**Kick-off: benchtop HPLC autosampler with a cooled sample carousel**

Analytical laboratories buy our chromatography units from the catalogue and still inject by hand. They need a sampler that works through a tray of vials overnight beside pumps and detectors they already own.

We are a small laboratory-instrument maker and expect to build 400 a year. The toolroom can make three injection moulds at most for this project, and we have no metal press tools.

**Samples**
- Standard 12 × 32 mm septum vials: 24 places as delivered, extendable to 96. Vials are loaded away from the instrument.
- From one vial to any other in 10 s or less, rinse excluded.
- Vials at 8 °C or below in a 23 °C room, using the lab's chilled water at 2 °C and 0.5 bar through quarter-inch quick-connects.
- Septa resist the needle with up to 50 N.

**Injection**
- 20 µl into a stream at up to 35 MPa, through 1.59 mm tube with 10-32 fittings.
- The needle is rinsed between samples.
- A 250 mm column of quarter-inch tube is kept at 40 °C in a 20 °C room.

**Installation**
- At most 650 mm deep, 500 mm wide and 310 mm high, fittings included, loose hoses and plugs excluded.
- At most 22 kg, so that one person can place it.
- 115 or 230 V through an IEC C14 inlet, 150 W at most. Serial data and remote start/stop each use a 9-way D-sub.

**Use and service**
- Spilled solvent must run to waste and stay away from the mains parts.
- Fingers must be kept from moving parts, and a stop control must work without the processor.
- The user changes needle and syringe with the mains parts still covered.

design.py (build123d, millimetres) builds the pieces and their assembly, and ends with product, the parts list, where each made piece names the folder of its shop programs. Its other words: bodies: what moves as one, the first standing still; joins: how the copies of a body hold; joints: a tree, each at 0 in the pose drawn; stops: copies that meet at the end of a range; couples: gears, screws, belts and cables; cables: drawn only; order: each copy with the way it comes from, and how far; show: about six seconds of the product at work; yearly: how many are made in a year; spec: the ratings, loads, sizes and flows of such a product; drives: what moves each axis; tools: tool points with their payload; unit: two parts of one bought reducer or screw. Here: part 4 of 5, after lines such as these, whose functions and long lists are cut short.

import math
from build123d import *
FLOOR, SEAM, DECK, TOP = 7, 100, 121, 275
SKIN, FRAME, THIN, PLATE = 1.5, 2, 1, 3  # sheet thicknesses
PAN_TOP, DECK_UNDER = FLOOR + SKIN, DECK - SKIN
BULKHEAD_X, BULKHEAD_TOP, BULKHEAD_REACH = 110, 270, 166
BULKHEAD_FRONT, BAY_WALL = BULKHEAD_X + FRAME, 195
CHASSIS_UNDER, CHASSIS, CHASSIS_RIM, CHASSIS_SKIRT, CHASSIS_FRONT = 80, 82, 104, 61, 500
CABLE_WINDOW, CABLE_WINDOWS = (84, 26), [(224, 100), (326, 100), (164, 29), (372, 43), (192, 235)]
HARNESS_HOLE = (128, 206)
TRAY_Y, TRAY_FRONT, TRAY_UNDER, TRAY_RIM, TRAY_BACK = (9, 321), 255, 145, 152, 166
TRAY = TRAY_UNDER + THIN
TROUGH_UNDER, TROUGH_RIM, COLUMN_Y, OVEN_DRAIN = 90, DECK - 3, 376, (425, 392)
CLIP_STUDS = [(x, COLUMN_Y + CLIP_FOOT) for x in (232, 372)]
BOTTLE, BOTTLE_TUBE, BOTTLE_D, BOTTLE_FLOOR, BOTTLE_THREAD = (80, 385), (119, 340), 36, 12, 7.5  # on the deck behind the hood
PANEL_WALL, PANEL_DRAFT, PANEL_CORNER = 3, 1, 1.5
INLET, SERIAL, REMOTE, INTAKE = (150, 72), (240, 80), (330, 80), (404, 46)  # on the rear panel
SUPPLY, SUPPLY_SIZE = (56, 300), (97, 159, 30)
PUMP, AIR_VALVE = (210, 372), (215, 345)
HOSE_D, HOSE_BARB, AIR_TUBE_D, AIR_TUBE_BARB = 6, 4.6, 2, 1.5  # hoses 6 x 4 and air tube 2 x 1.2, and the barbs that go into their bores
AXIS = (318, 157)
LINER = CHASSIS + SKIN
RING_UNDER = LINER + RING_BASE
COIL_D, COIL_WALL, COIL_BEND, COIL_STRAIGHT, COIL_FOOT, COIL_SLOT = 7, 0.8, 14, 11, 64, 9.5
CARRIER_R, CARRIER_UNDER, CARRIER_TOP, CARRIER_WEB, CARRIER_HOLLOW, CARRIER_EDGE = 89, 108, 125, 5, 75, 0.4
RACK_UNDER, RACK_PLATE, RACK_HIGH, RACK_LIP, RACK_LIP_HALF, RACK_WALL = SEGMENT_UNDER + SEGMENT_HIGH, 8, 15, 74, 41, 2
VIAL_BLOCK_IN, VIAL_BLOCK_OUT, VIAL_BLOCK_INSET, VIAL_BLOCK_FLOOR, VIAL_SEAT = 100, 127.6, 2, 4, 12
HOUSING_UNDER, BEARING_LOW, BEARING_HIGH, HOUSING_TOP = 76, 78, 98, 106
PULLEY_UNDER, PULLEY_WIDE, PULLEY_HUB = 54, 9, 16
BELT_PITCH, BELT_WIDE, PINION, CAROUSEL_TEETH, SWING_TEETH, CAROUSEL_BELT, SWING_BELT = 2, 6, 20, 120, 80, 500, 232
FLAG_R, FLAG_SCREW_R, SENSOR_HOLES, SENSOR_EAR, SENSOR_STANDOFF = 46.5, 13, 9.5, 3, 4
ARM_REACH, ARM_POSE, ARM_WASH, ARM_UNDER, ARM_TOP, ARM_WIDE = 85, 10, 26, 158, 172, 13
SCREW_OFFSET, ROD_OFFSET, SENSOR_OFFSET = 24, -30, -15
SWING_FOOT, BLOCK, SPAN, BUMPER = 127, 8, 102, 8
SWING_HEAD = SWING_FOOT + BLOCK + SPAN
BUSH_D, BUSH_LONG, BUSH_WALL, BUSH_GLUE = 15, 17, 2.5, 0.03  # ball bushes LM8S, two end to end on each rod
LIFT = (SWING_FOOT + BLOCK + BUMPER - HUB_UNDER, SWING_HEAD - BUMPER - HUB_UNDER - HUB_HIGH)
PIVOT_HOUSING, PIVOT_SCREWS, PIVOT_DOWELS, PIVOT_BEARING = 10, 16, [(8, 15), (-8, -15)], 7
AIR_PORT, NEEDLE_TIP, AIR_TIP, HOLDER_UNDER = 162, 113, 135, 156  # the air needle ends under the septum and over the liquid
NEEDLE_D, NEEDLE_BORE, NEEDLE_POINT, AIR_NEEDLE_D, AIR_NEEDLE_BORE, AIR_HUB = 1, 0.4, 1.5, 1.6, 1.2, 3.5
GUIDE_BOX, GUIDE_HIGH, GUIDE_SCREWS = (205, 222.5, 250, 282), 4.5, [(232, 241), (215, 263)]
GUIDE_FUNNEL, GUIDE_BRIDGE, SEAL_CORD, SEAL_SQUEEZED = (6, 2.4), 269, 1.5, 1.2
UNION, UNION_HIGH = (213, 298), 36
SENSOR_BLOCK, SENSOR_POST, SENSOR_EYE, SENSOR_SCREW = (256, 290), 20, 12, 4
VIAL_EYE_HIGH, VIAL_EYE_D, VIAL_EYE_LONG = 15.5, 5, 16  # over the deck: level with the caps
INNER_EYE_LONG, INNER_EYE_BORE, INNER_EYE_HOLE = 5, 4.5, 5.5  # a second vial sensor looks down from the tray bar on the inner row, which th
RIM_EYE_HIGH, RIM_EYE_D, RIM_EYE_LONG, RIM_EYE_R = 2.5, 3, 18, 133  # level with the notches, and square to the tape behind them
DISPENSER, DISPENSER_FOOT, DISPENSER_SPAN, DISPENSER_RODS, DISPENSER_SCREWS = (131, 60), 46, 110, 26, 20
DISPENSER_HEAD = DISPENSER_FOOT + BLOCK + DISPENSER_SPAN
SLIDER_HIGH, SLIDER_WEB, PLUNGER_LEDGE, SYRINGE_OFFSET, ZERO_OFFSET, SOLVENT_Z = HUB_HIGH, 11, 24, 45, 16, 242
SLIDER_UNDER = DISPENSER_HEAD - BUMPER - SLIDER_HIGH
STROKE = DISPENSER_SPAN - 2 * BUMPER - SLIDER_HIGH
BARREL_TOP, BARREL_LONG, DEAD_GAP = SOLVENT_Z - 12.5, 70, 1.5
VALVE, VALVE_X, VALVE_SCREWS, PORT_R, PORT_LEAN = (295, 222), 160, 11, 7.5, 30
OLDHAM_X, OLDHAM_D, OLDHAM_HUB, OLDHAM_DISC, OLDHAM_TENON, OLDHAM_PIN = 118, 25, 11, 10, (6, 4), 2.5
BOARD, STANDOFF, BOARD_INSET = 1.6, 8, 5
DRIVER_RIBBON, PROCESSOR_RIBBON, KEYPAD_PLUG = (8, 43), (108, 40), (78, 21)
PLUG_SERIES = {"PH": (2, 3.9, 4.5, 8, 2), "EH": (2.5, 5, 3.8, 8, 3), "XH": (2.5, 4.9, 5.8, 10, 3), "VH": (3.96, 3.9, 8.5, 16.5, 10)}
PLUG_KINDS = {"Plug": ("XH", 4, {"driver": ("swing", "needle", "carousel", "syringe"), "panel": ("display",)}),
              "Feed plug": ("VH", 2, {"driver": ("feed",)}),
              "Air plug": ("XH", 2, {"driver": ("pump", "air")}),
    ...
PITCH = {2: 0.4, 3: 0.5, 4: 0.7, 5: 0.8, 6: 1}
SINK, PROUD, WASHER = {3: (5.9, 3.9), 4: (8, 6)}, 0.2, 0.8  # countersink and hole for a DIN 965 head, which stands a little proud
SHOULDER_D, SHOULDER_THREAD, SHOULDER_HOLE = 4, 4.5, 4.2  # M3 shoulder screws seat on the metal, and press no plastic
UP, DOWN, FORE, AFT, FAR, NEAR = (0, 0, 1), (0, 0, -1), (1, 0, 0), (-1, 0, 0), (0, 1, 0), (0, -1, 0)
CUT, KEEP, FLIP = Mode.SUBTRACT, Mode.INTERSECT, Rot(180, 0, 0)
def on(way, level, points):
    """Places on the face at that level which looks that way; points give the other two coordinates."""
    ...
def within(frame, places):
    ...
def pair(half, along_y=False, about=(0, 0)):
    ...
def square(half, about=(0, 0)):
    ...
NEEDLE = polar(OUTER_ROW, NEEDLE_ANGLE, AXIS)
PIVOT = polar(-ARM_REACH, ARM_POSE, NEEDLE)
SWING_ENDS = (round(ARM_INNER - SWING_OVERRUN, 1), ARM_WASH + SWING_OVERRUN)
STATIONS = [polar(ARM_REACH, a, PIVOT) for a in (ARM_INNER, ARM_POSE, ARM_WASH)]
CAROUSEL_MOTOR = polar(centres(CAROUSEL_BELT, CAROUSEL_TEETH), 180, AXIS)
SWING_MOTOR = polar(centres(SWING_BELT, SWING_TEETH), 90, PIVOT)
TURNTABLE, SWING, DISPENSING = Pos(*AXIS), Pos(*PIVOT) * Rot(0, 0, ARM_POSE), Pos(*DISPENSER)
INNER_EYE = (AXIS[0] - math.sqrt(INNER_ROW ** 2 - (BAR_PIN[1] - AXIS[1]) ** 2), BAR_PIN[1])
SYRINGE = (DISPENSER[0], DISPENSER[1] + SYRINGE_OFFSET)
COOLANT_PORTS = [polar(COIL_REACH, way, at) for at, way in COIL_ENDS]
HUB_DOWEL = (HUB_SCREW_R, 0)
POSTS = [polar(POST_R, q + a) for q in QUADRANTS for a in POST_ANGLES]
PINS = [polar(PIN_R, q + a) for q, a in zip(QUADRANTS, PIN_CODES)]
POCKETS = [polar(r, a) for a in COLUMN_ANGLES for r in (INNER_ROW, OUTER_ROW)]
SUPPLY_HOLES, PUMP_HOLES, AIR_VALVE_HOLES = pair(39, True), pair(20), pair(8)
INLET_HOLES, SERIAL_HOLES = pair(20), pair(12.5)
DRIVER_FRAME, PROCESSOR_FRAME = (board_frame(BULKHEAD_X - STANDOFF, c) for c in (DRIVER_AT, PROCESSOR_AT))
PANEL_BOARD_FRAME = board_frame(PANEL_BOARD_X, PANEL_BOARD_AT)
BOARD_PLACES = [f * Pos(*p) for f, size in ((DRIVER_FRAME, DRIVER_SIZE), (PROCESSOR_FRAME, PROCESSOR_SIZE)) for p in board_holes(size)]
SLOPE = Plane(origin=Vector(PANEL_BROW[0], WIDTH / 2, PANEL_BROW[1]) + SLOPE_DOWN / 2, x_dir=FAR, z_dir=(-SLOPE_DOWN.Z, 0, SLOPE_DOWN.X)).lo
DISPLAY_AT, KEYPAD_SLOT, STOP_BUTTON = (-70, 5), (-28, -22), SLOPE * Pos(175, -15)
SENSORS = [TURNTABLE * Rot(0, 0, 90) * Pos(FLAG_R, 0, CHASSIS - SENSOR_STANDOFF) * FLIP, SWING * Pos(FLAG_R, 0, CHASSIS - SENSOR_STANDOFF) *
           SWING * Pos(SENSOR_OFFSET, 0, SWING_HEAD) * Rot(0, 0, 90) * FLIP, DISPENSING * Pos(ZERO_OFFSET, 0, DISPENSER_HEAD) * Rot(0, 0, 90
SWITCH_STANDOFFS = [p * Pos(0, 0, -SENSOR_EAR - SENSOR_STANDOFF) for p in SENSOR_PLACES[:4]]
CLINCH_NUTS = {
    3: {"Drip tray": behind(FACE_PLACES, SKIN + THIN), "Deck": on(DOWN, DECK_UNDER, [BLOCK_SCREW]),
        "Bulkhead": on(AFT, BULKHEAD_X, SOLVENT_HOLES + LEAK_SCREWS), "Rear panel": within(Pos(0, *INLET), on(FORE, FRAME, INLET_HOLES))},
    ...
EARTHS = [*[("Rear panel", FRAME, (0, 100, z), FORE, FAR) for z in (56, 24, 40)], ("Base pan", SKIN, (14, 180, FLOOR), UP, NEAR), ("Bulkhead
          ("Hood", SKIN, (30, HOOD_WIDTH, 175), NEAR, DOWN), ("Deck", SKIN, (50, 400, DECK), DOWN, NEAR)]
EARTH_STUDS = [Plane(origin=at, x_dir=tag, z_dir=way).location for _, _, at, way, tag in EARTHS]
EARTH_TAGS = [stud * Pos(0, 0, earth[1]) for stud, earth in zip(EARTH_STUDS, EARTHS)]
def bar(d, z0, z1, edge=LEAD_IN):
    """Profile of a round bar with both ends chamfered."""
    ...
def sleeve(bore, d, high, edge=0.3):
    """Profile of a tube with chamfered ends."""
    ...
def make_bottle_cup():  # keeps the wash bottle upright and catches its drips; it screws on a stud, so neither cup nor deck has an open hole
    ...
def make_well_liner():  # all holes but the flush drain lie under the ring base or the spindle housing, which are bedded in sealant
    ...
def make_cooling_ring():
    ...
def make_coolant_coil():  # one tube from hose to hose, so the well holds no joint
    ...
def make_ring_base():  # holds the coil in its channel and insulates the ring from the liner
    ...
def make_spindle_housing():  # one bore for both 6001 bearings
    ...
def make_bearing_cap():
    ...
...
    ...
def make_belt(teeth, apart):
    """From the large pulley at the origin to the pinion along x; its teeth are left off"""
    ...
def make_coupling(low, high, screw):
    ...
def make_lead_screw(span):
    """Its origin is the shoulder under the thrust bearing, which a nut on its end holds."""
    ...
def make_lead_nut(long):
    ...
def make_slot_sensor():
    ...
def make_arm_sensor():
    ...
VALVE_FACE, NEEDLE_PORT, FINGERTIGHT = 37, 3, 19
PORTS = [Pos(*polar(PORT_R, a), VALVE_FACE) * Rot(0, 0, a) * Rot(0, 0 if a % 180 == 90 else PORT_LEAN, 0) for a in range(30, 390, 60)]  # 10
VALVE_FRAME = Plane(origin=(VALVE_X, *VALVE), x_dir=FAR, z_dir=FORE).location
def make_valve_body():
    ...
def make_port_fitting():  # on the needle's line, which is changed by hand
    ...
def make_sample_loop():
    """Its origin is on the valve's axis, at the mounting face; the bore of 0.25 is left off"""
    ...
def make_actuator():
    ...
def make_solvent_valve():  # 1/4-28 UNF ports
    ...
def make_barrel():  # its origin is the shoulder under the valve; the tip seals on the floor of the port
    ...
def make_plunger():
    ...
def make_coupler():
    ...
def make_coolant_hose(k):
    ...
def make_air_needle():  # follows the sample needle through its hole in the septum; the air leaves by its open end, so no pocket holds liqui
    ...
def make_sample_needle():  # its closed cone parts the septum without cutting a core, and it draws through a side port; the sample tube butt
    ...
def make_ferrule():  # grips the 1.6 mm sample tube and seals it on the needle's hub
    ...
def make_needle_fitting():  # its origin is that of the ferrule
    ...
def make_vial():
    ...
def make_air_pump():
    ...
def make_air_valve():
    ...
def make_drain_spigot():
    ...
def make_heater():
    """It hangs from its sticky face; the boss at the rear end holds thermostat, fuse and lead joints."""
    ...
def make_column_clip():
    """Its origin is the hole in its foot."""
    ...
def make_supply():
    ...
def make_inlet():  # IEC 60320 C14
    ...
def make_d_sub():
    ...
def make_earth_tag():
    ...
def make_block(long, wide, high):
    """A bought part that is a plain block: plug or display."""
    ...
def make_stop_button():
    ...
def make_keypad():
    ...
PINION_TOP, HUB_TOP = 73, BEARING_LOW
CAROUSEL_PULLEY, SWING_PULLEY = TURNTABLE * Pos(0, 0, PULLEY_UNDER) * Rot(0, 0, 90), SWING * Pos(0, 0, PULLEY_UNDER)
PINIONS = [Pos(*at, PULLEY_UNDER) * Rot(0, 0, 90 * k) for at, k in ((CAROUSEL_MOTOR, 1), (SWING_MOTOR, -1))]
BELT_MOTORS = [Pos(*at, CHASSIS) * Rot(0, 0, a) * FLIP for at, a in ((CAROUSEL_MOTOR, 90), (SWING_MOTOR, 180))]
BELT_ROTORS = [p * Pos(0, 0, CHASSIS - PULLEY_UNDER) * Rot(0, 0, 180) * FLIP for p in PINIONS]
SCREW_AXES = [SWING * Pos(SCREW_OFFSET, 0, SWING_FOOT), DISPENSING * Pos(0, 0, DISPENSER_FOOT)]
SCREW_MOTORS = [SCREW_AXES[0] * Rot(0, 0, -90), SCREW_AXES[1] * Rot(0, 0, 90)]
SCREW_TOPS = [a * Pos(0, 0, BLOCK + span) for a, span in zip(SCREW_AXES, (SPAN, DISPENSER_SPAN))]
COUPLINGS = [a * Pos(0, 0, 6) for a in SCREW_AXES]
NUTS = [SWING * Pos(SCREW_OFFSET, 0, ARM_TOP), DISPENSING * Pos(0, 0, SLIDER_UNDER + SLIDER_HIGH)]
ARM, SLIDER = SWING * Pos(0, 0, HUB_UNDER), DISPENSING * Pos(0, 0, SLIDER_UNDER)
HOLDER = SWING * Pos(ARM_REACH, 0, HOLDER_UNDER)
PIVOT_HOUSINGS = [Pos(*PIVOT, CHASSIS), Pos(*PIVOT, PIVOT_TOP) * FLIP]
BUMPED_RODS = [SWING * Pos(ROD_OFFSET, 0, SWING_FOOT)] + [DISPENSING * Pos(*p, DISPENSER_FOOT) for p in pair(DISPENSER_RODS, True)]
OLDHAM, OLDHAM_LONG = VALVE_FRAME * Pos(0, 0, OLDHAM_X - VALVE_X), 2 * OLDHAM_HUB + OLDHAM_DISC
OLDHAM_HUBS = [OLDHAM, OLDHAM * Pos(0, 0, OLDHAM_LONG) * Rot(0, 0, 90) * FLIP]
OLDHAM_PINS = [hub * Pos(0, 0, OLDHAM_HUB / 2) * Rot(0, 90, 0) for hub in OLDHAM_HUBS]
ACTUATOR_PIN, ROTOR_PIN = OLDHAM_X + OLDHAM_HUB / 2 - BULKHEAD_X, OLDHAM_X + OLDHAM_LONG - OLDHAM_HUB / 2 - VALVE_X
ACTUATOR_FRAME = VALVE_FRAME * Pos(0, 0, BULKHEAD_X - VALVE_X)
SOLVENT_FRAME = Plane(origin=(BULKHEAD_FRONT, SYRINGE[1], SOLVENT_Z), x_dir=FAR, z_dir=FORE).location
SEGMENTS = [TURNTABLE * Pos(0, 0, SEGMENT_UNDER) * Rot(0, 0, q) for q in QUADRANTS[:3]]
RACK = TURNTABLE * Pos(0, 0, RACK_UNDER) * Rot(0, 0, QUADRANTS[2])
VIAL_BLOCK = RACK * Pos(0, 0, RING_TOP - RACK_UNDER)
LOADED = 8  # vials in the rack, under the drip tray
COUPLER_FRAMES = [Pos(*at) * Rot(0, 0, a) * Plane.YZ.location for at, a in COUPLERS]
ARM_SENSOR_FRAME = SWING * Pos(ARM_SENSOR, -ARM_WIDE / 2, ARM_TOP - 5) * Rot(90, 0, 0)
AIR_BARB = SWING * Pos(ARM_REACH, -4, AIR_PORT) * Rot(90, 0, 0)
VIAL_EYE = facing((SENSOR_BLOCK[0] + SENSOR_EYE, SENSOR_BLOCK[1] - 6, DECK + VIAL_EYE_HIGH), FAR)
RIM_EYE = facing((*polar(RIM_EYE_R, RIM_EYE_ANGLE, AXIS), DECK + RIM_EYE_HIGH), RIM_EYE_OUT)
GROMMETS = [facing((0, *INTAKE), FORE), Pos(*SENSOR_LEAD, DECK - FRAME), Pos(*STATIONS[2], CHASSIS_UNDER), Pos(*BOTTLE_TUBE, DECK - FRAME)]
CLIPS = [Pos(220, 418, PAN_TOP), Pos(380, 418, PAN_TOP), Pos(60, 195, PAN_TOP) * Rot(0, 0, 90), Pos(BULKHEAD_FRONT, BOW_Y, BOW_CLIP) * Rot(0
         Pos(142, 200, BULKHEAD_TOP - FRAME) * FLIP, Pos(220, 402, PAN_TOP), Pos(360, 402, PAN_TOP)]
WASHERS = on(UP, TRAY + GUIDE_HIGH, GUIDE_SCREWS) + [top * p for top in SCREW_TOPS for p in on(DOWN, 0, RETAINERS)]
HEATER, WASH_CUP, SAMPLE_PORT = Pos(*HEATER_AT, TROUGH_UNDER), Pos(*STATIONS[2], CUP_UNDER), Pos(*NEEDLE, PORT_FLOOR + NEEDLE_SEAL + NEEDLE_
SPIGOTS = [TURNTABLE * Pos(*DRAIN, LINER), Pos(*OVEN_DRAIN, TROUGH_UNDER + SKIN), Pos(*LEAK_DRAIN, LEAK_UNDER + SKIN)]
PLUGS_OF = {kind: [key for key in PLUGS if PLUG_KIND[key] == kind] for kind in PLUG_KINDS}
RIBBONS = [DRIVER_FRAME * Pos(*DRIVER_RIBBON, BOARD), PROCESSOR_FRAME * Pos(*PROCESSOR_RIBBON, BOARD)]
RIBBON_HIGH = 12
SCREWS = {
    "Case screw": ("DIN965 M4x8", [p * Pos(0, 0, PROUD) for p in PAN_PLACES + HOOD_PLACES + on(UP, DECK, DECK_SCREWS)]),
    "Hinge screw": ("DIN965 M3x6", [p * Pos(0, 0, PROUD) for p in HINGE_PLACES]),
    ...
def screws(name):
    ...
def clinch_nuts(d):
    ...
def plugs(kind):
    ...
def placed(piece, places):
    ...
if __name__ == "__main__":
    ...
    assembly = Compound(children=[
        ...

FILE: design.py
        *placed(make_stud(3, 6), on(UP, TROUGH_UNDER, CLIP_STUDS)),  # Clip stud
        *placed(make_column_clip(), [Pos(*at, TROUGH_UNDER + SKIN) for at in CLIP_STUDS]),  # Column clip
        *placed(make_nut(3, 5.5, 2.4), on(UP, TROUGH_UNDER + SKIN + 0.8, CLIP_STUDS)),  # Clip nut
        HEATER * make_heater(),  # Heater mat-1
        TURNTABLE * Pos(0, 0, CHASSIS) * make_well_liner(),  # Well liner-1
        TURNTABLE * Pos(0, 0, LINER) * make_ring_base(),  # Ring base-1
        TURNTABLE * make_coolant_coil(),  # Coolant coil-1
        TURNTABLE * Pos(0, 0, RING_UNDER) * make_cooling_ring(),  # Cooling ring-1
        *placed(make_hose_clamp(), within(TURNTABLE, on(UP, COIL_FOOT + 5, COOLANT_PORTS))),  # Hose clamp
        *placed(make_drain_spigot(), SPIGOTS),  # Drain spigot
        Location() * make_coolant_hose(0),  # Feed hose-1
        Location() * make_coolant_hose(1),  # Return hose-1
        *placed(make_coupler(), COUPLER_FRAMES),  # Hose coupler
        *placed(make_o_ring(8), [c * Pos(0, 0, 27) for c in COUPLER_FRAMES]),  # Coupler seal
        TURNTABLE * Pos(0, 0, HOUSING_UNDER) * make_spindle_housing(),  # Spindle housing-1
        TURNTABLE * Pos(0, 0, HOUSING_TOP) * make_bearing_cap(),  # Bearing cap-1
        *placed(make_outer_ring(17.7, 28, 8), [Pos(*AXIS, z) for z in (BEARING_LOW, BEARING_HIGH)]),  # Spindle outer ring
        *placed(make_tube(12, 17.1, 0, 8), [Pos(*AXIS, z) for z in (BEARING_LOW, BEARING_HIGH)]),  # Spindle inner ring
        TURNTABLE * Pos(0, 0, BEARING_LOW + 8) * make_spindle_spacer(),  # Spindle spacer-1
        TURNTABLE * Pos(0, 0, SPINDLE_UNDER) * make_spindle(),  # Spindle-1
        TURNTABLE * Pos(0, 0, PULLEY_UNDER) * make_tube(4.3, 12, -1, 0),  # Spindle washer-1
        TURNTABLE * Pos(*HUB_DOWEL, CARRIER_TOP - CARRIER_WEB - 6) * make_round(*bar(3, 0, 10, 0.3)),  # Hub dowel-1
        TURNTABLE * Pos(0, 0, CARRIER_UNDER) * make_carrier(),  # Carrier-1
        TURNTABLE * Pos(0, 0, CARRIER_TOP) * make_centre_cover(),  # Centre cover-1
        *placed(make_post(), within(TURNTABLE, on(UP, CARRIER_TOP, POSTS))),  # Post
        *placed(make_round(*bar(3, 0, 12, 0.3)), within(TURNTABLE, on(UP, CARRIER_TOP - 6.5, PINS))),  # Coding pin
        *placed(make_segment(), SEGMENTS),  # Segment
        RACK * make_rack(),  # Rack-1
        RACK * Pos(0, 0, RACK_HIGH) * make_number_strip(),  # Number strip-1
        VIAL_BLOCK * make_vial_block(),  # Vial block-1
        RACK * make_reflector(),  # Reflector-1
        *placed(make_vial(), within(VIAL_BLOCK, on(UP, VIAL_BLOCK_FLOOR, POCKETS[:LOADED]))),  # Vial
        CAROUSEL_PULLEY * make_pulley(CAROUSEL_TEETH, 8, HUB_TOP),  # Carousel pulley-1
        SWING_PULLEY * make_pulley(SWING_TEETH, 8, HUB_TOP),  # Swing pulley-1
        *placed(make_pulley(PINION, 5, PINION_TOP), PINIONS),  # Pinion
        Pos(*AXIS, PULLEY_UNDER + 1.5) * Rot(0, 0, 180) * make_belt(CAROUSEL_TEETH, math.dist(AXIS, CAROUSEL_MOTOR)),  # Carousel belt-1
        Pos(*PIVOT, PULLEY_UNDER + 1.5) * Rot(0, 0, 90) * make_belt(SWING_TEETH, math.dist(PIVOT, SWING_MOTOR)),  # Swing belt-1
        *placed(make_home_flag(), [p * Pos(0, 0, PULLEY_WIDE) for p in (CAROUSEL_PULLEY, SWING_PULLEY)]),  # Home flag
        *placed(make_stator(*NEMA17), BELT_MOTORS),  # Belt stator
        *placed(make_rotor(*NEMA17), BELT_ROTORS),  # Belt rotor
        *placed(make_slot_sensor(), SENSORS),  # Slot switch
        *placed(make_tube(3, 4.2, 0, SENSOR_STANDOFF), SWITCH_STANDOFFS),  # Switch standoff
        Pos(*SENSOR_BLOCK, DECK) * make_sensor_block(),  # Sensor block-1
        Pos(SENSOR_BLOCK[0] + SENSOR_POST, SENSOR_BLOCK[1], DECK + 19) * make_sensor_post(),  # Sensor post-1
        VIAL_EYE * make_round(*bar(VIAL_EYE_D, 0, VIAL_EYE_LONG)),  # Vial sensor-1
        Pos(*INNER_EYE, TRAY_UNDER) * make_round(*bar(VIAL_EYE_D, 0, INNER_EYE_LONG)),  # Inner vial sensor-1
        RIM_EYE * make_round(*bar(RIM_EYE_D, 0, RIM_EYE_LONG, 0.3)),  # Rim sensor-1
        *placed(make_pivot_housing(), PIVOT_HOUSINGS),  # Pivot housing
        *placed(make_outer_ring(13.1, 22, PIVOT_BEARING), PIVOT_HOUSINGS),  # Pivot outer ring
        *placed(make_tube(8, 12.5, 0, PIVOT_BEARING), PIVOT_HOUSINGS),  # Pivot inner ring
        *placed(make_round(*bar(3, 0, 8, 0.3)), within(Pos(*PIVOT), on(UP, CHASSIS_UNDER, PIVOT_DOWELS))),  # Pivot dowel
        SWING * Rot(0, 0, 180) * make_pivot_rod(),  # Pivot rod-1
        Pos(*PIVOT, CHASSIS - E_CLIP) * Rot(0, 0, 180) * make_e_clip(),  # Pivot clip-1
        Pos(*PIVOT, CHASSIS + PIVOT_BEARING) * make_lower_spacer(),  # Lower spacer-1
        SWING * Pos(0, 0, SWING_FOOT) * make_swing_foot(),  # Swing foot-1
        SWING * Pos(0, 0, SWING_HEAD) * make_swing_head(),  # Swing head-1
        BUMPED_RODS[0] * make_round(*bar(8, CHASSIS_UNDER - 2 - SWING_FOOT, SPAN + 2 * BLOCK)),  # Swing rod-1
        *placed(make_round(*bar(8, 0, DISPENSER_SPAN + 2 * BLOCK)), BUMPED_RODS[1:]),  # Guide rod
        *placed(make_tube(7.7, 18, 0, BUMPER), [r * Pos(0, 0, z) for r, span in zip(BUMPED_RODS, (SPAN, DISPENSER_SPAN, DISPENSER_SPAN)) for z in (BLOCK, BLOCK + span - BUMPER)]),  # Bumper
        *placed(make_stator(*NEMA14), SCREW_MOTORS),  # Screw stator
        *placed(make_rotor(*NEMA14), SCREW_AXES),  # Screw rotor
        *placed(make_coupling(5, 8, 3), COUPLINGS),  # Screw coupling
        SCREW_TOPS[0] * make_lead_screw(SPAN),  # Needle screw-1
        SCREW_TOPS[1] * make_lead_screw(DISPENSER_SPAN),  # Syringe screw-1
        NUTS[0] * make_lead_nut(11),  # Needle nut-1
        NUTS[1] * make_lead_nut(21),  # Syringe nut-1
        *placed(make_outer_ring(9.1, 16, 5), SCREW_TOPS),  # Thrust outer ring
        *placed(make_tube(5, 8.5, 0, 5), SCREW_TOPS),  # Thrust inner ring
        *placed(make_nut(5, 8, 4.7), [top * Pos(0, 0, 5) for top in SCREW_TOPS]),  # Thrust nut
        *placed(make_tube(3.2, 9, 0, WASHER), WASHERS),  # Wide washer
        ARM * make_needle_arm(),  # Needle arm-1
        *placed(make_round(*sleeve(8.03, BUSH_D, BUSH_LONG)), [f * Pos(*p, z) for f, rods in ((ARM, RODS), (SLIDER, pair(DISPENSER_RODS, True))) for z in (0, BUSH_LONG) for p in rods]),  # Bush
        *placed(make_round(*bar(3, 0, 12, 0.3)), [SWING * Pos(SENSOR_OFFSET, 0, ARM_TOP - 5), SLIDER * Pos(ZERO_OFFSET, 0, SLIDER_HIGH - FLAG_LEDGE - 5)]),  # Flag pin
        HOLDER * make_needle_holder(),  # Needle holder-1
        Pos(*NEEDLE) * make_air_needle(),  # Air needle-1
        Pos(*NEEDLE) * make_sample_needle(),  # Sample needle-1
        Pos(*NEEDLE, PORT_FLOOR + (NEEDLE_SEAL - SEAL_WASHER) / 2) * make_tube(NEEDLE_D + 0.05, 4.1, 0, SEAL_WASHER),  # Needle seal-1
        SAMPLE_PORT * make_needle_fitting(),  # Needle fitting-1
        SAMPLE_PORT * make_ferrule(),  # Needle ferrule-1
        AIR_BARB * make_air_barb(),  # Air barb-1
        ARM_SENSOR_FRAME * make_arm_sensor(),  # Arm sensor-1
        Pos(*GUIDE_BOX[:2], TRAY) * make_needle_guide(),  # Needle guide-1
        *placed(make_o_ring(6), on(UP, TRAY + SEAL_SQUEEZED / 2, STATIONS[:2])),  # Guide seal
        WASH_CUP * make_wash_cup(),  # Wash cup-1
        WASH_CUP * Pos(2 - CUP_R, 0, CUP_LINK) * make_ball(3),  # Cup plug-1
        WASH_CUP * Pos(0, 0, CUP_NECK + SEAL_SQUEEZED / 2) * make_o_ring(15),  # Cup seal-1
        Pos(*UNION, TRAY) * make_union_bracket(),  # Union bracket-1
        Pos(*UNION, TRAY + UNION_HIGH - 6) * make_round((0.8, -9), (3, -9), (3, -7), (3.4, -7), (3.4, 0), (2.5, 0), (2.5, 8), (0.8, 8)),  # Tube union-1
        *clinch_nuts(3),  # Clinch nut
        *clinch_nuts(4),  # Large clinch nut
        VALVE_FRAME * make_valve_body(),  # Injection valve-1
        VALVE_FRAME * Rot(0, 0, 90) * make_pinned_shaft(ROTOR_PIN - 5, 21.9, ROTOR_PIN),  # Valve rotor-1
        VALVE_FRAME * PORTS[NEEDLE_PORT] * make_port_fitting(),  # Port fitting-1
        Pos(VALVE_X, *VALVE) * make_sample_loop(),  # Sample loop-1
        *placed(make_oldham_hub(), OLDHAM_HUBS),  # Valve coupling
        OLDHAM * Pos(0, 0, OLDHAM_HUB) * make_oldham_disc(),  # Coupling disc-1
        *placed(make_tube(1.5, OLDHAM_PIN + 0.04, -12, 12), OLDHAM_PINS),  # Coupling pin
        ACTUATOR_FRAME * make_actuator(),  # Valve actuator-1
        ACTUATOR_FRAME * make_pinned_shaft(-16.9, ACTUATOR_PIN + 5, ACTUATOR_PIN),  # Actuator shaft-1
        DISPENSING * Pos(0, 0, DISPENSER_FOOT) * make_dispenser_foot(),  # Dispenser foot-1
        DISPENSING * Pos(0, 0, DISPENSER_HEAD) * make_dispenser_head(),  # Dispenser head-1
        SLIDER * make_slider(),  # Slider-1
        Location() * make_leak_tray(),  # Leak tray-1
        SOLVENT_FRAME * make_solvent_valve(),  # Solvent valve-1
        SOLVENT_FRAME * make_round(*bar(8, 4.1, 32)),  # Solvent plug-1
        Pos(*SYRINGE, BARREL_TOP) * make_barrel(),  # Syringe barrel-1
        Pos(*SYRINGE, SLIDER_UNDER + PLUNGER_LEDGE) * make_plunger(),  # Syringe plunger-1
        Pos(*BOTTLE, DECK_UNDER) * make_stud(4, 8),  # Cup stud-1
        Pos(*BOTTLE, DECK) * make_bottle_cup(),  # Bottle cup-1
        Pos(*BOTTLE, DECK + BOTTLE_FLOOR) * make_round((0, 0), (BOTTLE_D / 2, 0), (BOTTLE_D / 2, 54), (9, 58), (11, 58), (11, 66), (1.5, 66), (1.5, 64), (7.5, 64), (7.5, 56.5), (16.5, 52.5), (16.5, 1.5), (0, 1.5)),  # Wash bottle-1
        Pos(*PUMP, PAN_TOP) * make_air_pump(),  # Air pump-1
        Pos(*AIR_VALVE, PAN_TOP) * make_air_valve(),  # Air valve-1
        Pos(*SUPPLY, PAN_TOP) * make_supply(),  # Power supply-1
        Pos(0, *INLET) * make_inlet(),  # Mains inlet-1
        *placed(make_d_sub(), [Pos(FRAME, *SERIAL), Pos(FRAME, *REMOTE)]),  # Data socket
        *placed(make_screw_lock(), [Pos(0, *at) * p for at in (SERIAL, REMOTE) for p in on(AFT, 0, SERIAL_HOLES)]),  # Screw lock
        *placed(make_stud(4, 12), EARTH_STUDS),  # Earth stud

        *placed(make_earth_tag(), EARTH_TAGS),  # Earth tag
        *placed(make_nut(4, 7, 3.2, 1.8), [tag * Pos(0, 0, 0.8) for tag in EARTH_TAGS]),  # Earth nut
        *placed(make_grommet(9, HOSE_D + 0.2), GROMMETS),  # Grommet
        Pos(*HARNESS_HOLE, CHASSIS_UNDER) * make_grommet(14, 9),  # Harness grommet-1
        *placed(make_edge_strip(), [Pos(BULKHEAD_X, *middle) for middle in CABLE_WINDOWS]),  # Edge strip
        *placed(make_cable_clip(), CLIPS),  # Cable clip
        DRIVER_FRAME * make_driver_board(),  # Driver board-1
        PROCESSOR_FRAME * make_processor_board(),  # Processor board-1
        PANEL_BOARD_FRAME * make_panel_board(),  # Panel board-1
        *placed(make_tube(3, 4.2, 0, STANDOFF + FRAME), [b * Pos(0, 0, -STANDOFF - FRAME) for b in BOARD_PLACES]),  # Standoff
        *plugs("Plug"),  # Plug
        *plugs("Feed plug"),  # Feed plug
        *plugs("Air plug"),  # Air plug
        *plugs("Heater plug"),  # Heater plug
        *plugs("Valve plug"),  # Valve plug
        *plugs("Input plug"),  # Input plug
        *plugs("Contact plug"),  # Contact plug
        *plugs("Sensor plug"),  # Sensor plug
        *plugs("Marker plug"),  # Marker plug
        *plugs("Serial plug"),  # Serial plug
        *plugs("Bus plug"),  # Bus plug
        *placed(make_block(9, 33, RIBBON_HIGH), RIBBONS),  # Ribbon plug
        PANEL_BOARD_FRAME * Pos(*KEYPAD_PLUG, BOARD) * make_block(23, 2.5, 9),  # Keypad plug-1
        SLOPE * make_keypad(),  # Keypad-1
        STOP_BUTTON * make_stop_button(),  # Stop button-1
        STOP_BUTTON * Pos(0, 0, -PANEL_WALL) * FLIP * make_nut(12, 18, 6),  # Button nut-1
        SLOPE * Pos(*DISPLAY_AT, -PANEL_WALL) * FLIP * make_block(80, 30, 9),  # Display-1
        *screws("Case screw"),  # Case screw
        *screws("Hinge screw"),  # Hinge screw
        *screws("Hatch screw"),  # Hatch screw
        *screws("Guard screw"),  # Guard screw
        *screws("Floor screw"),  # Floor screw
        *screws("Unit screw"),  # Unit screw
        *screws("Bulkhead screw"),  # Bulkhead screw
        *screws("Dispenser screw"),  # Dispenser screw
        *screws("Actuator screw"),  # Actuator screw
        *screws("Solvent screw"),  # Solvent screw
        *screws("Leak tray screw"),  # Leak tray screw
        *screws("Valve screw"),  # Valve screw
        *screws("Board screw"),  # Board screw
        *screws("Pivot screw"),  # Pivot screw
        *screws("Face screw"),  # Face screw
        *screws("Gutter screw"),  # Gutter screw
        *screws("Coupling guard screw"),  # Coupling guard screw
        *screws("Spacer screw"),  # Spacer screw
        *screws("Support screw"),  # Support screw
        *screws("Tray screw"),  # Tray screw
        *screws("Guide screw"),  # Guide screw
        *screws("Retainer screw"),  # Retainer screw
        *screws("Bar screw"),  # Bar screw
        *screws("Ring screw"),  # Ring screw
        *screws("Housing screw"),  # Housing screw
        *screws("Cap screw"),  # Cap screw
        *screws("Hub screw"),  # Hub screw
        *screws("Cover screw"),  # Cover screw
        *screws("Segment screw"),  # Segment screw
        *screws("Rack screw"),  # Rack screw
        *screws("Spindle screw"),  # Spindle screw
        *screws("Belt motor screw"),  # Belt motor screw
        *screws("Screw motor screw"),  # Screw motor screw
        *screws("Flag screw"),  # Flag screw
        *screws("Home switch screw"),  # Home switch screw
        *screws("End switch screw"),  # End switch screw
        *screws("Nut screw"),  # Nut screw
        *screws("Rod set screw"),  # Rod set screw
        *screws("Pulley set screw"),  # Pulley set screw
        *screws("Pinion set screw"),  # Pinion set screw
        *screws("Coupling set screw"),  # Coupling set screw
        *screws("Holder set screw"),  # Holder set screw
        *screws("Block screw"),  # Block screw
        *screws("Arm sensor screw"),  # Arm sensor screw
        *screws("Plunger screw"),  # Plunger screw
        *screws("Panel screw"),  # Panel screw
        *screws("Panel board screw"),  # Panel board screw
        *screws("Socket screw"),  # Socket screw
    ])


# ---------------------------------------------------------------- the product
def copies(name, *numbers):
    """Names of the given copies, or of all screws of a kind."""
    return [f"{name}-{n}" for n in numbers or range(1, len(SCREWS[name][1]) + 1)]


def first(name, count):
    return copies(name, *range(1, count + 1))


def spot(place, *offset):
    return [round(v, 2) for v in (place * Pos(*offset or (0, 0, 0))).position]


def heading(place, way):
    return [round(v, 4) for v in (place * Pos(*way)).position - place.position]


def made(name, material, finish, **more):
    return {name: {"folder": name.lower().replace(" ", "_"), "material": material, "finish": finish, **more}}


def bought(what, finish, grams=None, threads=(), **more):
    return {"bought": what, "finish": finish, **({"grams": grams} if grams else {}), **({"threads": list(threads)} if threads else {}), **more}


def thread(d, start, end, male=False, pitch=None):
    return {"male": male, "d": d, "pitch": pitch or PITCH[d], "from": list(start), "to": list(end)}


def holes_down(d, points, top, depth):
    return [thread(d, (*p, top), (*p, top - depth)) for p in points]


def pulley_threads(teeth, bore, top):
    z = top - 4.5 - PULLEY_UNDER
    return [thread(3, (-PULLEY_HUB / 2, 0, z), (-bore / 2, 0, z))] + holes_down(3, pair(FLAG_SCREW_R, True) * (teeth > PINION), PULLEY_WIDE, 7)


def inserts(sheet):
    """The self-clinching nuts and earth studs of a sheet, each with the place that looks the way it comes from."""
    found = {f"Earth stud-{k + 1}": EARTH_STUDS[k] * FLIP for k, earth in enumerate(EARTHS) if earth[0] == sheet}
    for d, name in ((3, "Clinch nut"), (4, "Large clinch nut")):
        nuts = [(host, place) for host, places in CLINCH_NUTS[d].items() for place in places]
        found |= {f"{name}-{k + 1}": place for k, (host, place) in enumerate(nuts) if host == sheet}
    return found


def screw_piece(standard, finish="stainless steel"):
    kind, d, long = screw_size(standard)
    if kind == "DIN965":
        what, grams, top = "countersunk cross-recess screw DIN 965", round(0.0078 * d * d * long, 1), -HEADS[kind][d][1]
    elif kind == "SHOULDER":
        what, grams, top = f"low-head socket shoulder screw, shoulder {SHOULDER_D} x {long - SHOULDER_THREAD:g}, thread", 0.8, SHOULDER_THREAD - long
    elif kind == "DIN653":
        what, grams, top = "knurled thumb screw DIN 653", 3, 0
    else:
        return {"bought": standard, "finish": finish}
    return bought(f"{what} M{d:g}x{SHOULDER_THREAD if kind == 'SHOULDER' else long:g}", finish, grams, [thread(d, (0, 0, top), (0, 0, -long), True)], material="stainless steel 304")


BEIGE, SLATE, BLACK, BLACK_ALU, BRIGHT = "#d9d6c6 paint", "#3a3c3f paint", "#17181b plastic", "#1d1d1f anodised", "stainless steel"
STEEL, ZINCED, ALU, STAINLESS = "steel DC01", "galvanised steel DX51D", "aluminium 6061-T6", "stainless steel 303"
STEPPER_17, STEPPER_14 = "NEMA 17 stepper motor 1.8 deg 0.25 N m 1 A for 24 V drivers", "NEMA 14 stepper motor 1.8 deg 0.15 N m 0.8 A for 24 V drivers"
SCREW_4, SCREW_2 = "lead screw Tr8x4 with flanged acetal nut, end turned to 5 and M5", "lead screw Tr8x2 with flanged, spring-loaded anti-backlash acetal nut, end turned to 5 and M5"
INJECTOR, ACTUATOR = "six-port two-position injection valve 40 MPa with nuts, ferrules and a cross-drilled shaft", "gear motor 24 V 30 W 20:1 2 N m with two position switches and a cross-drilled stainless shaft"
SELECTOR, SYRINGE_UNIT = "three-way PTFE valve with gear motor 24 V 2 W and two position switches", "gas-tight syringe 250 microlitres, 60 mm stroke"

PIECES = {
    **made("Base pan", STEEL, BEIGE), **made("Hood", STEEL, BEIGE), **made("Deck", STEEL, BEIGE), **made("Rear panel", STEEL, BEIGE), **made("Oven cover", STEEL, BEIGE),
    **made("Bulkhead", STEEL, SLATE), **made("Chassis", ZINCED, "zinc steel"), **made("Tower face", STEEL, SLATE), **made("Valve bracket", STEEL, "#1d1d1f paint"),
    **made("Drip tray", "stainless steel 304", BRIGHT), **made("Oven trough", "aluminium 5052-H32", "aluminium"), **made("Oven pad", "foam", "grey foam"),
    **made("Front panel", "ABS", "#38363a plastic"), **made("Deck spacer", ALU, "aluminium"), **made("Tray support", ALU, BLACK_ALU), **made("Tray bar", ALU, "aluminium"),
    **made("Hinge block", ALU, "#55534f anodised"), **made("Well liner", "aluminium 3003-H14", "#9aa1a9 paint"), **made("Ring base", "ABS", BLACK),
    **made("Coolant coil", "stainless steel 304", BRIGHT), **made("Cooling ring", "aluminium 5052-H32", "aluminium"), **made("Spindle housing", ALU, "aluminium"),
    **made("Bearing cap", "stainless steel 304", BRIGHT), **made("Spindle spacer", STAINLESS, BRIGHT), **made("Spindle", STAINLESS, BRIGHT), **made("Carrier", ALU, "#59626c anodised"),
    **made("Centre cover", "ABS", "#1c2028 plastic"), **made("Post", STAINLESS, BRIGHT), **made("Segment", "ABS", BLACK), **made("Rack", "ABS", BLACK),
    **made("Number strip", "PET", "white plastic"), **made("Home flag", "stainless steel 304", BRIGHT), **made("Sensor block", ALU, BLACK_ALU), **made("Sensor post", STAINLESS, BRIGHT),
    **made("Pivot housing", ALU, BLACK_ALU), **made("Lower spacer", STAINLESS, BRIGHT), **made("Swing foot", ALU, BLACK_ALU),
    **made("Swing head", ALU, BLACK_ALU), **made("Needle arm", ALU, BLACK_ALU), **made("Needle holder", "stainless steel 316", BRIGHT), **made("Needle guide", "acetal (POM)", BLACK),
    **made("Wash cup", "PTFE", "white plastic"), **made("Union bracket", ALU, BLACK_ALU), **made("Dispenser foot", ALU, BLACK_ALU), **made("Dispenser head", ALU, BLACK_ALU),
    **made("Slider", ALU, BLACK_ALU), **made("Driver board", "FR4", "green plastic"), **made("Processor board", "FR4", "green plastic"), **made("Panel board", "FR4", "green plastic"),
    **made("Floor hatch", STEEL, BEIGE), **made("Belt guard", "aluminium 5052-H32", "aluminium"), **made("Vial block", ALU, BLACK_ALU),
    **made("Valve gutter", "stainless steel 304", BRIGHT), **made("Oven bed", "foam", "grey foam"), **made("Bottle cup", ALU, "aluminium"), **made("Coupling guard", "stainless steel 304", BRIGHT),
    **made("Leak tray", "stainless steel 304", BRIGHT), **made("Tray gusset", "stainless steel 304", BRIGHT),
    "Foot": {"bought": "FOOT 20x7"}, "Standoff": {"bought": "STANDOFF M3x10"}, "Earth stud": {"bought": "STUD M4x12"}, "Earth nut": {"bought": "ISO10511 M4"},
    "Large clinch nut": {"bought": "CLINCH M4"}, "Switch standoff": {"bought": "STANDOFF M3x4"}, "Thrust nut": {"bought": "ISO4032 M5"},
    "Coding pin": {"bought": "ISO2338 3x12"}, "Flag pin": {"bought": "ISO2338 3x12"}, "Coupler seal": {"bought": "ORING 8x1.5"},
    "Hub dowel": {"bought": "ISO2338 3x10"}, "Pivot dowel": {"bought": "ISO2338 3x8"}, "Pivot clip": {"bought": "DIN6799 6"},
    # The M3 nuts and the guide's standoffs are hardened, so that they clinch into the stainless drip tray.
    "Clinch nut": {"bought": "CLINCH M3", "material": "stainless steel 420", "finish": BRIGHT}, "Guide standoff": {"bought": "STANDOFF M3x5", "material": "stainless steel 420", "finish": BRIGHT},
    "Guide seal": {"bought": "ORING 6x1.5", "material": "rubber EPDM"}, "Cup seal": {"bought": "ORING 15x1.5", "material": "rubber EPDM"}, "Cup plug": {"bought": "BALL 3", "material": "stainless steel 316"},
    "Cup stud": {"bought": "STUD M4x8"}, "Trough stud": {"bought": "STUD M4x20"}, "Trough nut": {"bought": "ISO10511 M4"}, "Clip stud": {"bought": "STUD M3x6"}, "Clip nut": {"bought": "ISO4032 M3"}, "Button nut": {"bought": "ISO4035 M12x1"},
    **{f"{name} {ring} ring": {"bought": f"BEARING {size}"} for name, size in (("Spindle", 6001), ("Thrust", 625)) for ring in ("outer", "inner")},
    **{f"Pivot {ring} ring": bought("self-aligning ball bearing 108, 8 x 22 x 7", "steel", grams) for ring, grams in (("outer", 10), ("inner", 4))},
    "Face stud": bought("self-clinching keyhole standoff for 1.5 mm sheet", BRIGHT, 0.5, material="stainless steel 304"),
    "Tray pin": bought("stainless parallel pin 3 x 5", BRIGHT, 0.3, material="stainless steel 304"),
    "Reflector": bought("self-adhesive bright aluminium tape 10 wide, 183 long", "aluminium", 0.5),
    "Oven jacket": bought("self-adhesive silicone foam tape 6 x 32, 820 long", "grey foam", 27, material="foam"),
    "Column clip": bought("spring clip with foot, for a 1/4 inch column", BRIGHT, 3, material="stainless spring steel 301"),
    "Trough spacer": bought("phenolic spacer 10 x 4.3 x 8", "brown plastic", 1, material="bakelite"),
    "Heater mat": bought("self-adhesive heater mat 24 V 40 W with thermistor, thermostat and thermal fuse", "#b5482a plastic", 25),
    "Hose clamp": bought("open-end ear clamp for 10 mm hose", BRIGHT, 1, material="stainless steel 304"),
    "Drain spigot": bought("countersunk tubular rivet 5 x 0.3 x 20", BRIGHT, 0.8, material="stainless steel 304"),
    "Air barb": bought("elbow hose barb M3 with thread sealant, for 1.2 mm bore", BLACK, 1, [thread(3, (0, 0, 0), (0, 0, -3), True)]),
    "Hose coupler": bought("quick-connect hose plug 1/4 inch with compression nut", "#f0e9d8 plastic", 5, material="acetal (POM)"),
    **{f"{name} hose": bought("silicone hose 6 x 10", "#ece8e4 rubber", 17, material="silicone") for name in ("Feed", "Return")},
    "Spindle washer": bought("wide washer DIN 9021 M4", BRIGHT, 0.8), "Wide washer": bought("wide washer DIN 9021 M3", BRIGHT, 0.35),
    "Vial": bought("sample vial 12 x 32 with septum cap", "clear", 4, material="glass", prop=True),
    "Carousel pulley": bought("toothed pulley 2GT 120 teeth, bore 8, with two M3 holes", "aluminium", 110, pulley_threads(CAROUSEL_TEETH, 8, HUB_TOP)),
    "Swing pulley": bought("toothed pulley 2GT 80 teeth, bore 8, with two M3 holes", "aluminium", 52, pulley_threads(SWING_TEETH, 8, HUB_TOP)),
    "Pinion": bought("toothed pulley 2GT 20 teeth, bore 5", "aluminium", 7, pulley_threads(PINION, 5, PINION_TOP)),
    "Carousel belt": bought("toothed belt 2GT 500 x 6", "black rubber", 4, material="rubber CR"), "Swing belt": bought("toothed belt 2GT 232 x 6", "black rubber", 2, material="rubber CR"),
    "Belt stator": bought(STEPPER_17, "blackened steel", 217, holes_down(3, square(NEMA17[1]), 0, 5)), "Belt rotor": bought(STEPPER_17, "steel", 8),
    "Screw stator": bought(STEPPER_14, "blackened steel", 163, holes_down(3, square(NEMA14[1]), 0, 5)), "Screw rotor": bought(STEPPER_14, "steel", 7),
    "Slot switch": bought("slotted optical switch 5 V, 5 mm gap", BLACK, 2), "Vial sensor": bought("reflective optical sensor 5 V, 5 mm barrel", BLACK, 2),
    "Inner vial sensor": bought("reflective optical sensor 5 V, 5 mm can, 5 long", BLACK, 1),
    "Rim sensor": bought("narrow-beam reflective optical sensor 5 V, 3 mm barrel", BLACK, 1),
    "Arm sensor": bought("convergent reflective optical sensor 5 V, flat, sees any colour up to 13 mm", BLACK, 2),
    "Pivot rod": bought("hardened ground stainless shaft 8 h6 x 214 with three flats and a clip groove", BRIGHT, 82),
    "Swing rod": bought("hardened ground stainless shaft 8 h6 x 167", BRIGHT, 65), "Guide rod": bought("hardened ground stainless shaft 8 h6 x 126", BRIGHT, 49),
    "Bumper": bought("rubber bumper sleeve 18 x 8 for an 8 mm rod", "black rubber", 2, material="rubber NBR"), "Bush": bought("sealed linear ball bearing LM8S, 8 x 15 x 17", "steel", 11),
    "Screw coupling": bought("set-screw shaft coupling 5 to 8", "aluminium", 9, [thread(3, (8, 0, 5), (2.5, 0, 5)), thread(3, (8, 0, 15.5), (4, 0, 15.5))]),
    "Valve coupling": bought("hub of a 25 mm Oldham coupling, 4 N m, bore 6, cross-drilled", "aluminium", 15), "Coupling disc": bought("torque disc of a 25 mm Oldham coupling", BLACK, 5, material="acetal (POM)"),
    "Coupling pin": bought("stainless spring pin ISO 8752 2.5 x 24", BRIGHT, 0.6),
    **{f"{name} screw": bought(unit, "blackened steel", 33, [thread(5, (0, 0, 4), (0, 0, 10.5), True)]) for name, unit in (("Needle", SCREW_4), ("Syringe", SCREW_2))},
    "Needle nut": bought(SCREW_4, BLACK, 2), "Syringe nut": bought(SCREW_2, BLACK, 4),
    "Air needle": bought("open air needle 1.6 x 1.2 x 18.5 with tapered end and laser-welded M3 hub", BRIGHT, 0.6, [thread(3, (0, 0, HOLDER_UNDER), (0, 0, HOLDER_UNDER + AIR_HUB), True)], material="stainless steel 316"),
    "Sample needle": bought("hard-drawn sample needle 1 x 0.4 x 53.4 with closed cone point, side port and laser-welded hub", BRIGHT, 0.4, material="stainless steel 316"),
    "Needle seal": bought("PTFE sealing washer 4.1 x 1.05 x 0.5", "white plastic", 0.02, material="PTFE"),
    "Needle fitting": bought("fingertight flangeless PEEK nut M5 for 1.6 mm tube", BLACK, 0.5, [thread(5, (0, 0, 8), (0, 0, 2), True)]),
    "Needle ferrule": bought("flangeless ETFE ferrule for 1.6 mm tube", "white plastic", 0.1),
    "Port fitting": bought("one-piece fingertight PEEK fitting 10-32 UNF for 1.6 mm tube", "#b5a482 plastic", 0.8, [thread(4.83, (0, 0, 6), (0, 0, -2), True, 0.794)]),
    "Tube union": bought("PTFE bulkhead union M5 for 1.6 mm tube", "white plastic", 2, [thread(5, (0, 0, 0), (0, 0, 8), True)]),
    "Injection valve": bought(INJECTOR, BRIGHT, 250, holes_down(4, pair(VALVE_SCREWS), 0, -8) + [thread(4.83, *(spot(PORTS[NEEDLE_PORT], 0, 0, z) for z in (2, -2)), pitch=0.794)]), "Valve rotor": bought(INJECTOR, BRIGHT, 10),
    "Sample loop": bought("sample loop 20 microlitres, tube 1.59 x 0.25", BRIGHT, 6, material="stainless steel 316"),
    "Valve actuator": bought(ACTUATOR, "zinc steel", 270, holes_down(3, pair(14, True), 0, 8)), "Actuator shaft": bought(ACTUATOR, BRIGHT, 8),
    "Solvent valve": bought(SELECTOR, "#c9c4b4 plastic", 120, [thread(6.35, (0, -12, SYRINGE[0] - BULKHEAD_FRONT), (0, -6, SYRINGE[0] - BULKHEAD_FRONT), pitch=0.907)]),
    "Solvent plug": bought(SELECTOR, "white plastic", 5),
    "Syringe barrel": bought(SYRINGE_UNIT, "clear", 12, [thread(6.35, (0, 0, 0), (0, 0, 6.5), True, 0.907)], material="glass"),
    "Syringe plunger": bought(SYRINGE_UNIT, BRIGHT, 5, [thread(3, (0, 0, 0), (0, 0, 6.5))]),
    "Wash bottle": bought("wash bottle 50 ml with vented cap", "clear", 45, material="glass"),
    "Air pump": bought("diaphragm air pump 24 V 3 W 0.05 MPa on a rubber foot, with barbs for 4 mm bore", "zinc steel", 95, holes_down(3, PUMP_HOLES, 0, -6)),
    "Air valve": bought("solenoid air valve 3/2 24 V 2 W, with barbs for 4 and 1.2 mm bore", BLACK, 40, holes_down(3, AIR_VALVE_HOLES, 0, -6)),
    "Power supply": bought("enclosed power supply 115/230 V to 24 V 6.5 A 150 W with terminal cover", "aluminium", 480, holes_down(3, SUPPLY_HOLES, 0, -6)),
    "Mains inlet": bought("mains inlet IEC C14 230 V 4 A with two-pole switch, fuse and filter", BLACK, 90),
    "Data socket": bought("D-sub 9 socket for rear mounting, with M3 bushes", "zinc steel", 8, [thread(3, (0, *p), (4, *p)) for p in SERIAL_HOLES]), "Earth tag": bought("crimp ring terminal M4", "brass", 1),
    "Screw lock": bought("D-sub female screw lock 4-40 UNC with M3 stud", "zinc steel", 0.8, [thread(3, (0, 0, 0), (0, 0, -6), True), thread(2.85, (0, 0, 4), (0, 0, 0.5), pitch=0.635)]),
    "Stop button": bought("latching stop button 12 mm with one opening contact 24 V 1 A", "#c0281e plastic", 8, [thread(12, (0, 0, 0), (0, 0, -14), True, 1)]),
    "Grommet": bought("rubber grommet 9 x 6", "black rubber", 0.5, material="rubber EPDM"), "Harness grommet": bought("split rubber grommet 14 x 9", "black rubber", 1, material="rubber EPDM"),
    "Edge strip": bought("edge protection strip for 2 mm sheet, 205 long", "black rubber", 3, material="rubber EPDM"), "Cable clip": bought("self-adhesive cable clip 5 mm", BLACK, 0.6, material="PA6"),
    **{kind: bought(f"keyed header and plug JST {series} {ways}-way {PLUG_SERIES[series][-1]} A", "white plastic", 1) for kind, (series, ways, _) in PLUG_KINDS.items()},
    "Ribbon plug": bought("keyed box header and plug IDC 20-way", BLACK, 5), "Keypad plug": bought("header and plug 9-way 2.54", BLACK, 1),
    "Keypad": bought("self-adhesive membrane keypad, 18 keys", "#55565a plastic", 18, material="PET"), "Display": bought("LCD module 16 x 2, I2C, 5 V", "#5d7048 plastic", 30),
    **{name: screw_piece(standard) for name, (standard, _) in SCREWS.items()}, "Rack screw": screw_piece(SCREWS["Rack screw"][0], "blackened steel"),
}

BODIES = {
    "frame": ["Base pan-1"],
    "carousel": ["Spindle-1", "Spindle spacer-1", "Spindle washer-1", "Carrier-1", "Centre cover-1", "Rack-1", "Number strip-1", "Carousel pulley-1", "Home flag-1", "Pulley set screw-1",
                 *first("Spindle inner ring", 2), *first("Post", 8), *first("Coding pin", 4), *copies("Segment screw"), *first("Segment", 3), *first("Vial", LOADED),
                 "Hub dowel-1", "Vial block-1", "Reflector-1", *copies("Rack screw"), *copies("Hub screw"), *copies("Cover screw"), *copies("Spindle screw"), *copies("Flag screw", 1, 2)],
    "carousel rotor": ["Belt rotor-1", "Pinion-1", "Pinion set screw-1"],
    "swing frame": ["Pivot rod-1", "Lower spacer-1", "Pivot clip-1", "Swing foot-1", "Swing head-1", "Swing rod-1", "Screw stator-1", "Thrust outer ring-1", "Slot switch-3", "Swing pulley-1",
                    "Home flag-2", "Pulley set screw-2", *first("Pivot inner ring", 2), *first("Bumper", 2), *first("Screw motor screw", 4), *first("Rod set screw", 4),
                    *copies("End switch screw", 1, 2), *copies("Flag screw", 3, 4), *copies("Wide washer", 3, 4), *copies("Retainer screw", 1, 2)],
    "swing rotor": ["Belt rotor-2", "Pinion-2", "Pinion set screw-2"],
    "arm": ["Needle arm-1", "Needle nut-1", "Flag pin-1", "Needle holder-1", "Air needle-1", "Sample needle-1", "Needle seal-1", "Needle fitting-1", "Needle ferrule-1", "Air barb-1", "Arm sensor-1", "Holder set screw-1",
            *first("Bush", 4), *copies("Nut screw", 1, 2), *copies("Arm sensor screw")],
    "needle rotor": ["Screw rotor-1", "Screw coupling-1", "Needle screw-1", "Thrust inner ring-1", "Thrust nut-1", *copies("Coupling set screw", 1, 2)],
    "valve rotor": ["Valve rotor-1", "Actuator shaft-1", "Coupling disc-1", *first("Valve coupling", 2), *first("Coupling pin", 2)],
    "slider": ["Slider-1", "Syringe nut-1", "Flag pin-2", "Syringe plunger-1", "Plunger screw-1", *copies("Bush", 5, 6, 7, 8), *copies("Nut screw", 3, 4)],
    "syringe rotor": ["Screw rotor-2", "Screw coupling-2", "Syringe screw-1", "Thrust inner ring-2", "Thrust nut-2", *copies("Coupling set screw", 3, 4)],
    "solvent plug": ["Solvent plug-1"],
}


def joined(how, base, *others):
    return [[other, base, how] for other in others]


PLUGS_ON = {board: [f"{kind}-{k + 1}" for kind, keys in PLUGS_OF.items() for k, key in enumerate(keys) if key[0] == board] for board in ("driver", "processor", "panel")}
JOINS = [
    *joined("glue", "Base pan-1", *first("Foot", 4), *copies("Cable clip", 1, 2, 3, 6, 7)), *joined("glue", "Bulkhead-1", *copies("Cable clip", 4, 5)),
    *joined("glue", "Oven cover-1", "Oven pad-1"), *joined("rests", "Deck-1", "Oven cover-1"), *joined("glue", "Oven trough-1", "Heater mat-1", "Oven jacket-1"),
    ["Oven bed-1", "Chassis-1", "glue"], *joined("press", "Oven trough-1", *first("Trough stud", 3), *first("Clip stud", 2)),
    *joined("glue", "Front panel-1", "Keypad-1", "Display-1"), *joined("glue", "Rack-1", "Number strip-1"), ["Reflector-1", "Vial block-1", "glue"],
    *[join for sheet in ("Base pan", "Hood", "Deck", "Rear panel", "Bulkhead", "Chassis", "Drip tray", "Valve bracket") for join in joined("press", f"{sheet}-1", *inserts(sheet))],
    *joined("press", "Bulkhead-1", *first("Standoff", len(BOARD_PLACES)), *first("Face stud", 2)), *joined("press", "Chassis-1", *first("Switch standoff", 4)),
    *joined("press", "Drip tray-1", *first("Guide standoff", 2)), ["Cup plug-1", "Wash cup-1", "press"], ["Cup stud-1", "Deck-1", "press"],
    *joined("weld", "Drip tray-1", *first("Tray pin", 2)),  # fused flush and tight at their flat ends, when the corners are welded
    ["Tray gusset-1", "Drip tray-1", "weld"],  # TIG, two short stitches on its inner side
    *joined("glue", "Tray bar-1", "Inner vial sensor-1", "Drip tray-1"),  # neutral-curing silicone pots the sensor and its lead in the bar, and seals the tray's hole under it
    ["Hub dowel-1", "Spindle-1", "press"], *joined("press", "Pivot housing-1", *first("Pivot dowel", 2)),
    *[[f"Coupling pin-{k}", other, "press"] for k, shaft in ((1, "Actuator shaft-1"), (2, "Valve rotor-1")) for other in (shaft, f"Valve coupling-{k}")],
    *joined("press", "Carrier-1", *first("Post", 8), *first("Coding pin", 4)), ["Sensor post-1", "Sensor block-1", "press"], *joined("glue", "Sensor block-1", "Vial sensor-1", "Rim sensor-1"),
    *joined("glue", "Needle arm-1", *first("Bush", 4)), *joined("glue", "Slider-1", *copies("Bush", 5, 6, 7, 8)),  # retaining compound, set with the rods in place
    ["Flag pin-1", "Needle arm-1", "press"], ["Flag pin-2", "Slider-1", "press"],
    *joined("press", "Spindle housing-1", *first("Spindle outer ring", 2)),
    *joined("press", "Pivot rod-1", *first("Pivot inner ring", 2)),  # a push fit: spacer and clip hold the lower, and the rod slides in the upper
    *[[f"Pivot outer ring-{k}", f"Pivot housing-{k}", "press"] for k in (1, 2)], ["Thrust outer ring-1", "Swing head-1", "press"], ["Thrust outer ring-2", "Dispenser head-1", "press"],
    *[[f"Bumper-{2 * k + end}", rod, "press"] for k, rod in enumerate(["Swing rod-1", *first("Guide rod", 2)]) for end in (1, 2)],
    ["Sample loop-1", "Injection valve-1", "crimp"],  # swaged ferrules under nuts that unscrew
    ["Coolant coil-1", "Cooling ring-1", "glue"],  # potted in thermal epoxy
    ["Drain spigot-1", "Well liner-1", "glue"], ["Drain spigot-2", "Oven trough-1", "glue"], ["Drain spigot-3", "Leak tray-1", "glue"],
    *joined("glue", "Well liner-1", "Ring base-1", "Spindle housing-1"), ["Cooling ring-1", "Ring base-1", "glue"],  # a film of silicone sealant, as the screws are tightened
    *[join for k, hose in ((1, "Feed hose-1"), (2, "Return hose-1")) for join in ([hose, "Coolant coil-1", "press"], [f"Hose clamp-{k}", hose, "clamp"])],
    ["Feed hose-1", "Hose coupler-1", "crimp"], ["Return hose-1", "Hose coupler-2", "crimp"],  # compression nuts over barbs
    ["Rack-1", "Segment-3", "rests"], ["Wash bottle-1", "Bottle cup-1", "rests"], *joined("rests", "Vial block-1", *first("Vial", LOADED)),
    # The headers are soldered; the plugs, drawn in one with them, pull out
    *joined("solder", "Driver board-1", *PLUGS_ON["driver"], "Ribbon plug-1"), *joined("solder", "Processor board-1", *PLUGS_ON["processor"], "Ribbon plug-2"),
    *joined("solder", "Panel board-1", *PLUGS_ON["panel"], "Keypad plug-1"),
]


def joint(name, kind, parent, moves, at, axis, span=None, **more):
    return {"name": name, "type": kind, "on": parent, "moves": moves, "at": list(at), "axis": list(axis), **({"range": list(span)} if span else {}), **more}


RAISED = {"needle": LIFT[1]}
JOINTS = [
    joint("carousel", "hinge", "frame", "carousel", (*AXIS, BEARING_HIGH), UP, after=RAISED),
    joint("swing", "hinge", "frame", "swing frame", (*PIVOT, SWING_FOOT), UP, [end - ARM_POSE for end in SWING_ENDS], after=RAISED),
    joint("needle", "slide", "swing frame", "arm", (*PIVOT, ARM_TOP), UP, LIFT),
    joint("valve", "hinge", "frame", "valve rotor", (VALVE_X, *VALVE), FORE, (0, 60)),
    joint("syringe", "slide", "frame", "slider", (*DISPENSER, SLIDER_UNDER), UP, (-STROKE, 0)),
    joint("solvent", "hinge", "frame", "solvent plug", spot(SOLVENT_FRAME), FORE, (0, 90)),
    joint("carousel motor", "hinge", "frame", "carousel rotor", (*CAROUSEL_MOTOR, CHASSIS), UP),
    joint("swing motor", "hinge", "frame", "swing rotor", (*SWING_MOTOR, CHASSIS), UP),
    joint("needle motor", "hinge", "swing frame", "needle rotor", spot(SCREW_AXES[0]), UP),
    joint("syringe motor", "hinge", "frame", "syringe rotor", spot(SCREW_AXES[1]), UP),
]


def put(names, way=UP, travel=60, **more):
    return {"put": [names] if isinstance(names, str) else list(names), "from": list(way), "travel": travel, **more}


def start(name):
    return {"put": [name]}


def each_its_way(places, travel):
    """Steps that put these copies in, each along the axis of its place."""
    ways = {}
    for name, place in places.items():
        ways.setdefault(tuple(heading(place, UP)), []).append(name)
    return [put(names, way, travel) for way, names in ways.items()]


def fasten(name, *numbers):
    standard, places = SCREWS[name]
    return each_its_way({f"{name}-{n}": places[n - 1] for n in numbers or range(1, len(places) + 1)}, screw_size(standard)[2] + 2)


def fitted(sheet):
    """A sheet with its nuts and studs pressed in, and a tag and a nut on each earth stud."""
    earths = [k for k, earth in enumerate(EARTHS) if earth[0] == sheet]
    return [start(f"{sheet}-1"), *each_its_way(inserts(sheet), 14), *[step for name in ("tag", "nut") for step in each_its_way({f"Earth {name}-{k + 1}": EARTH_STUDS[k] for k in earths}, 14)]]


def group(name, *steps):
    return {"group": name, "steps": list(steps)}


def bearing(name, k, way):
    return put([f"{name} outer ring-{k}", f"{name} inner ring-{k}"], way, 35)
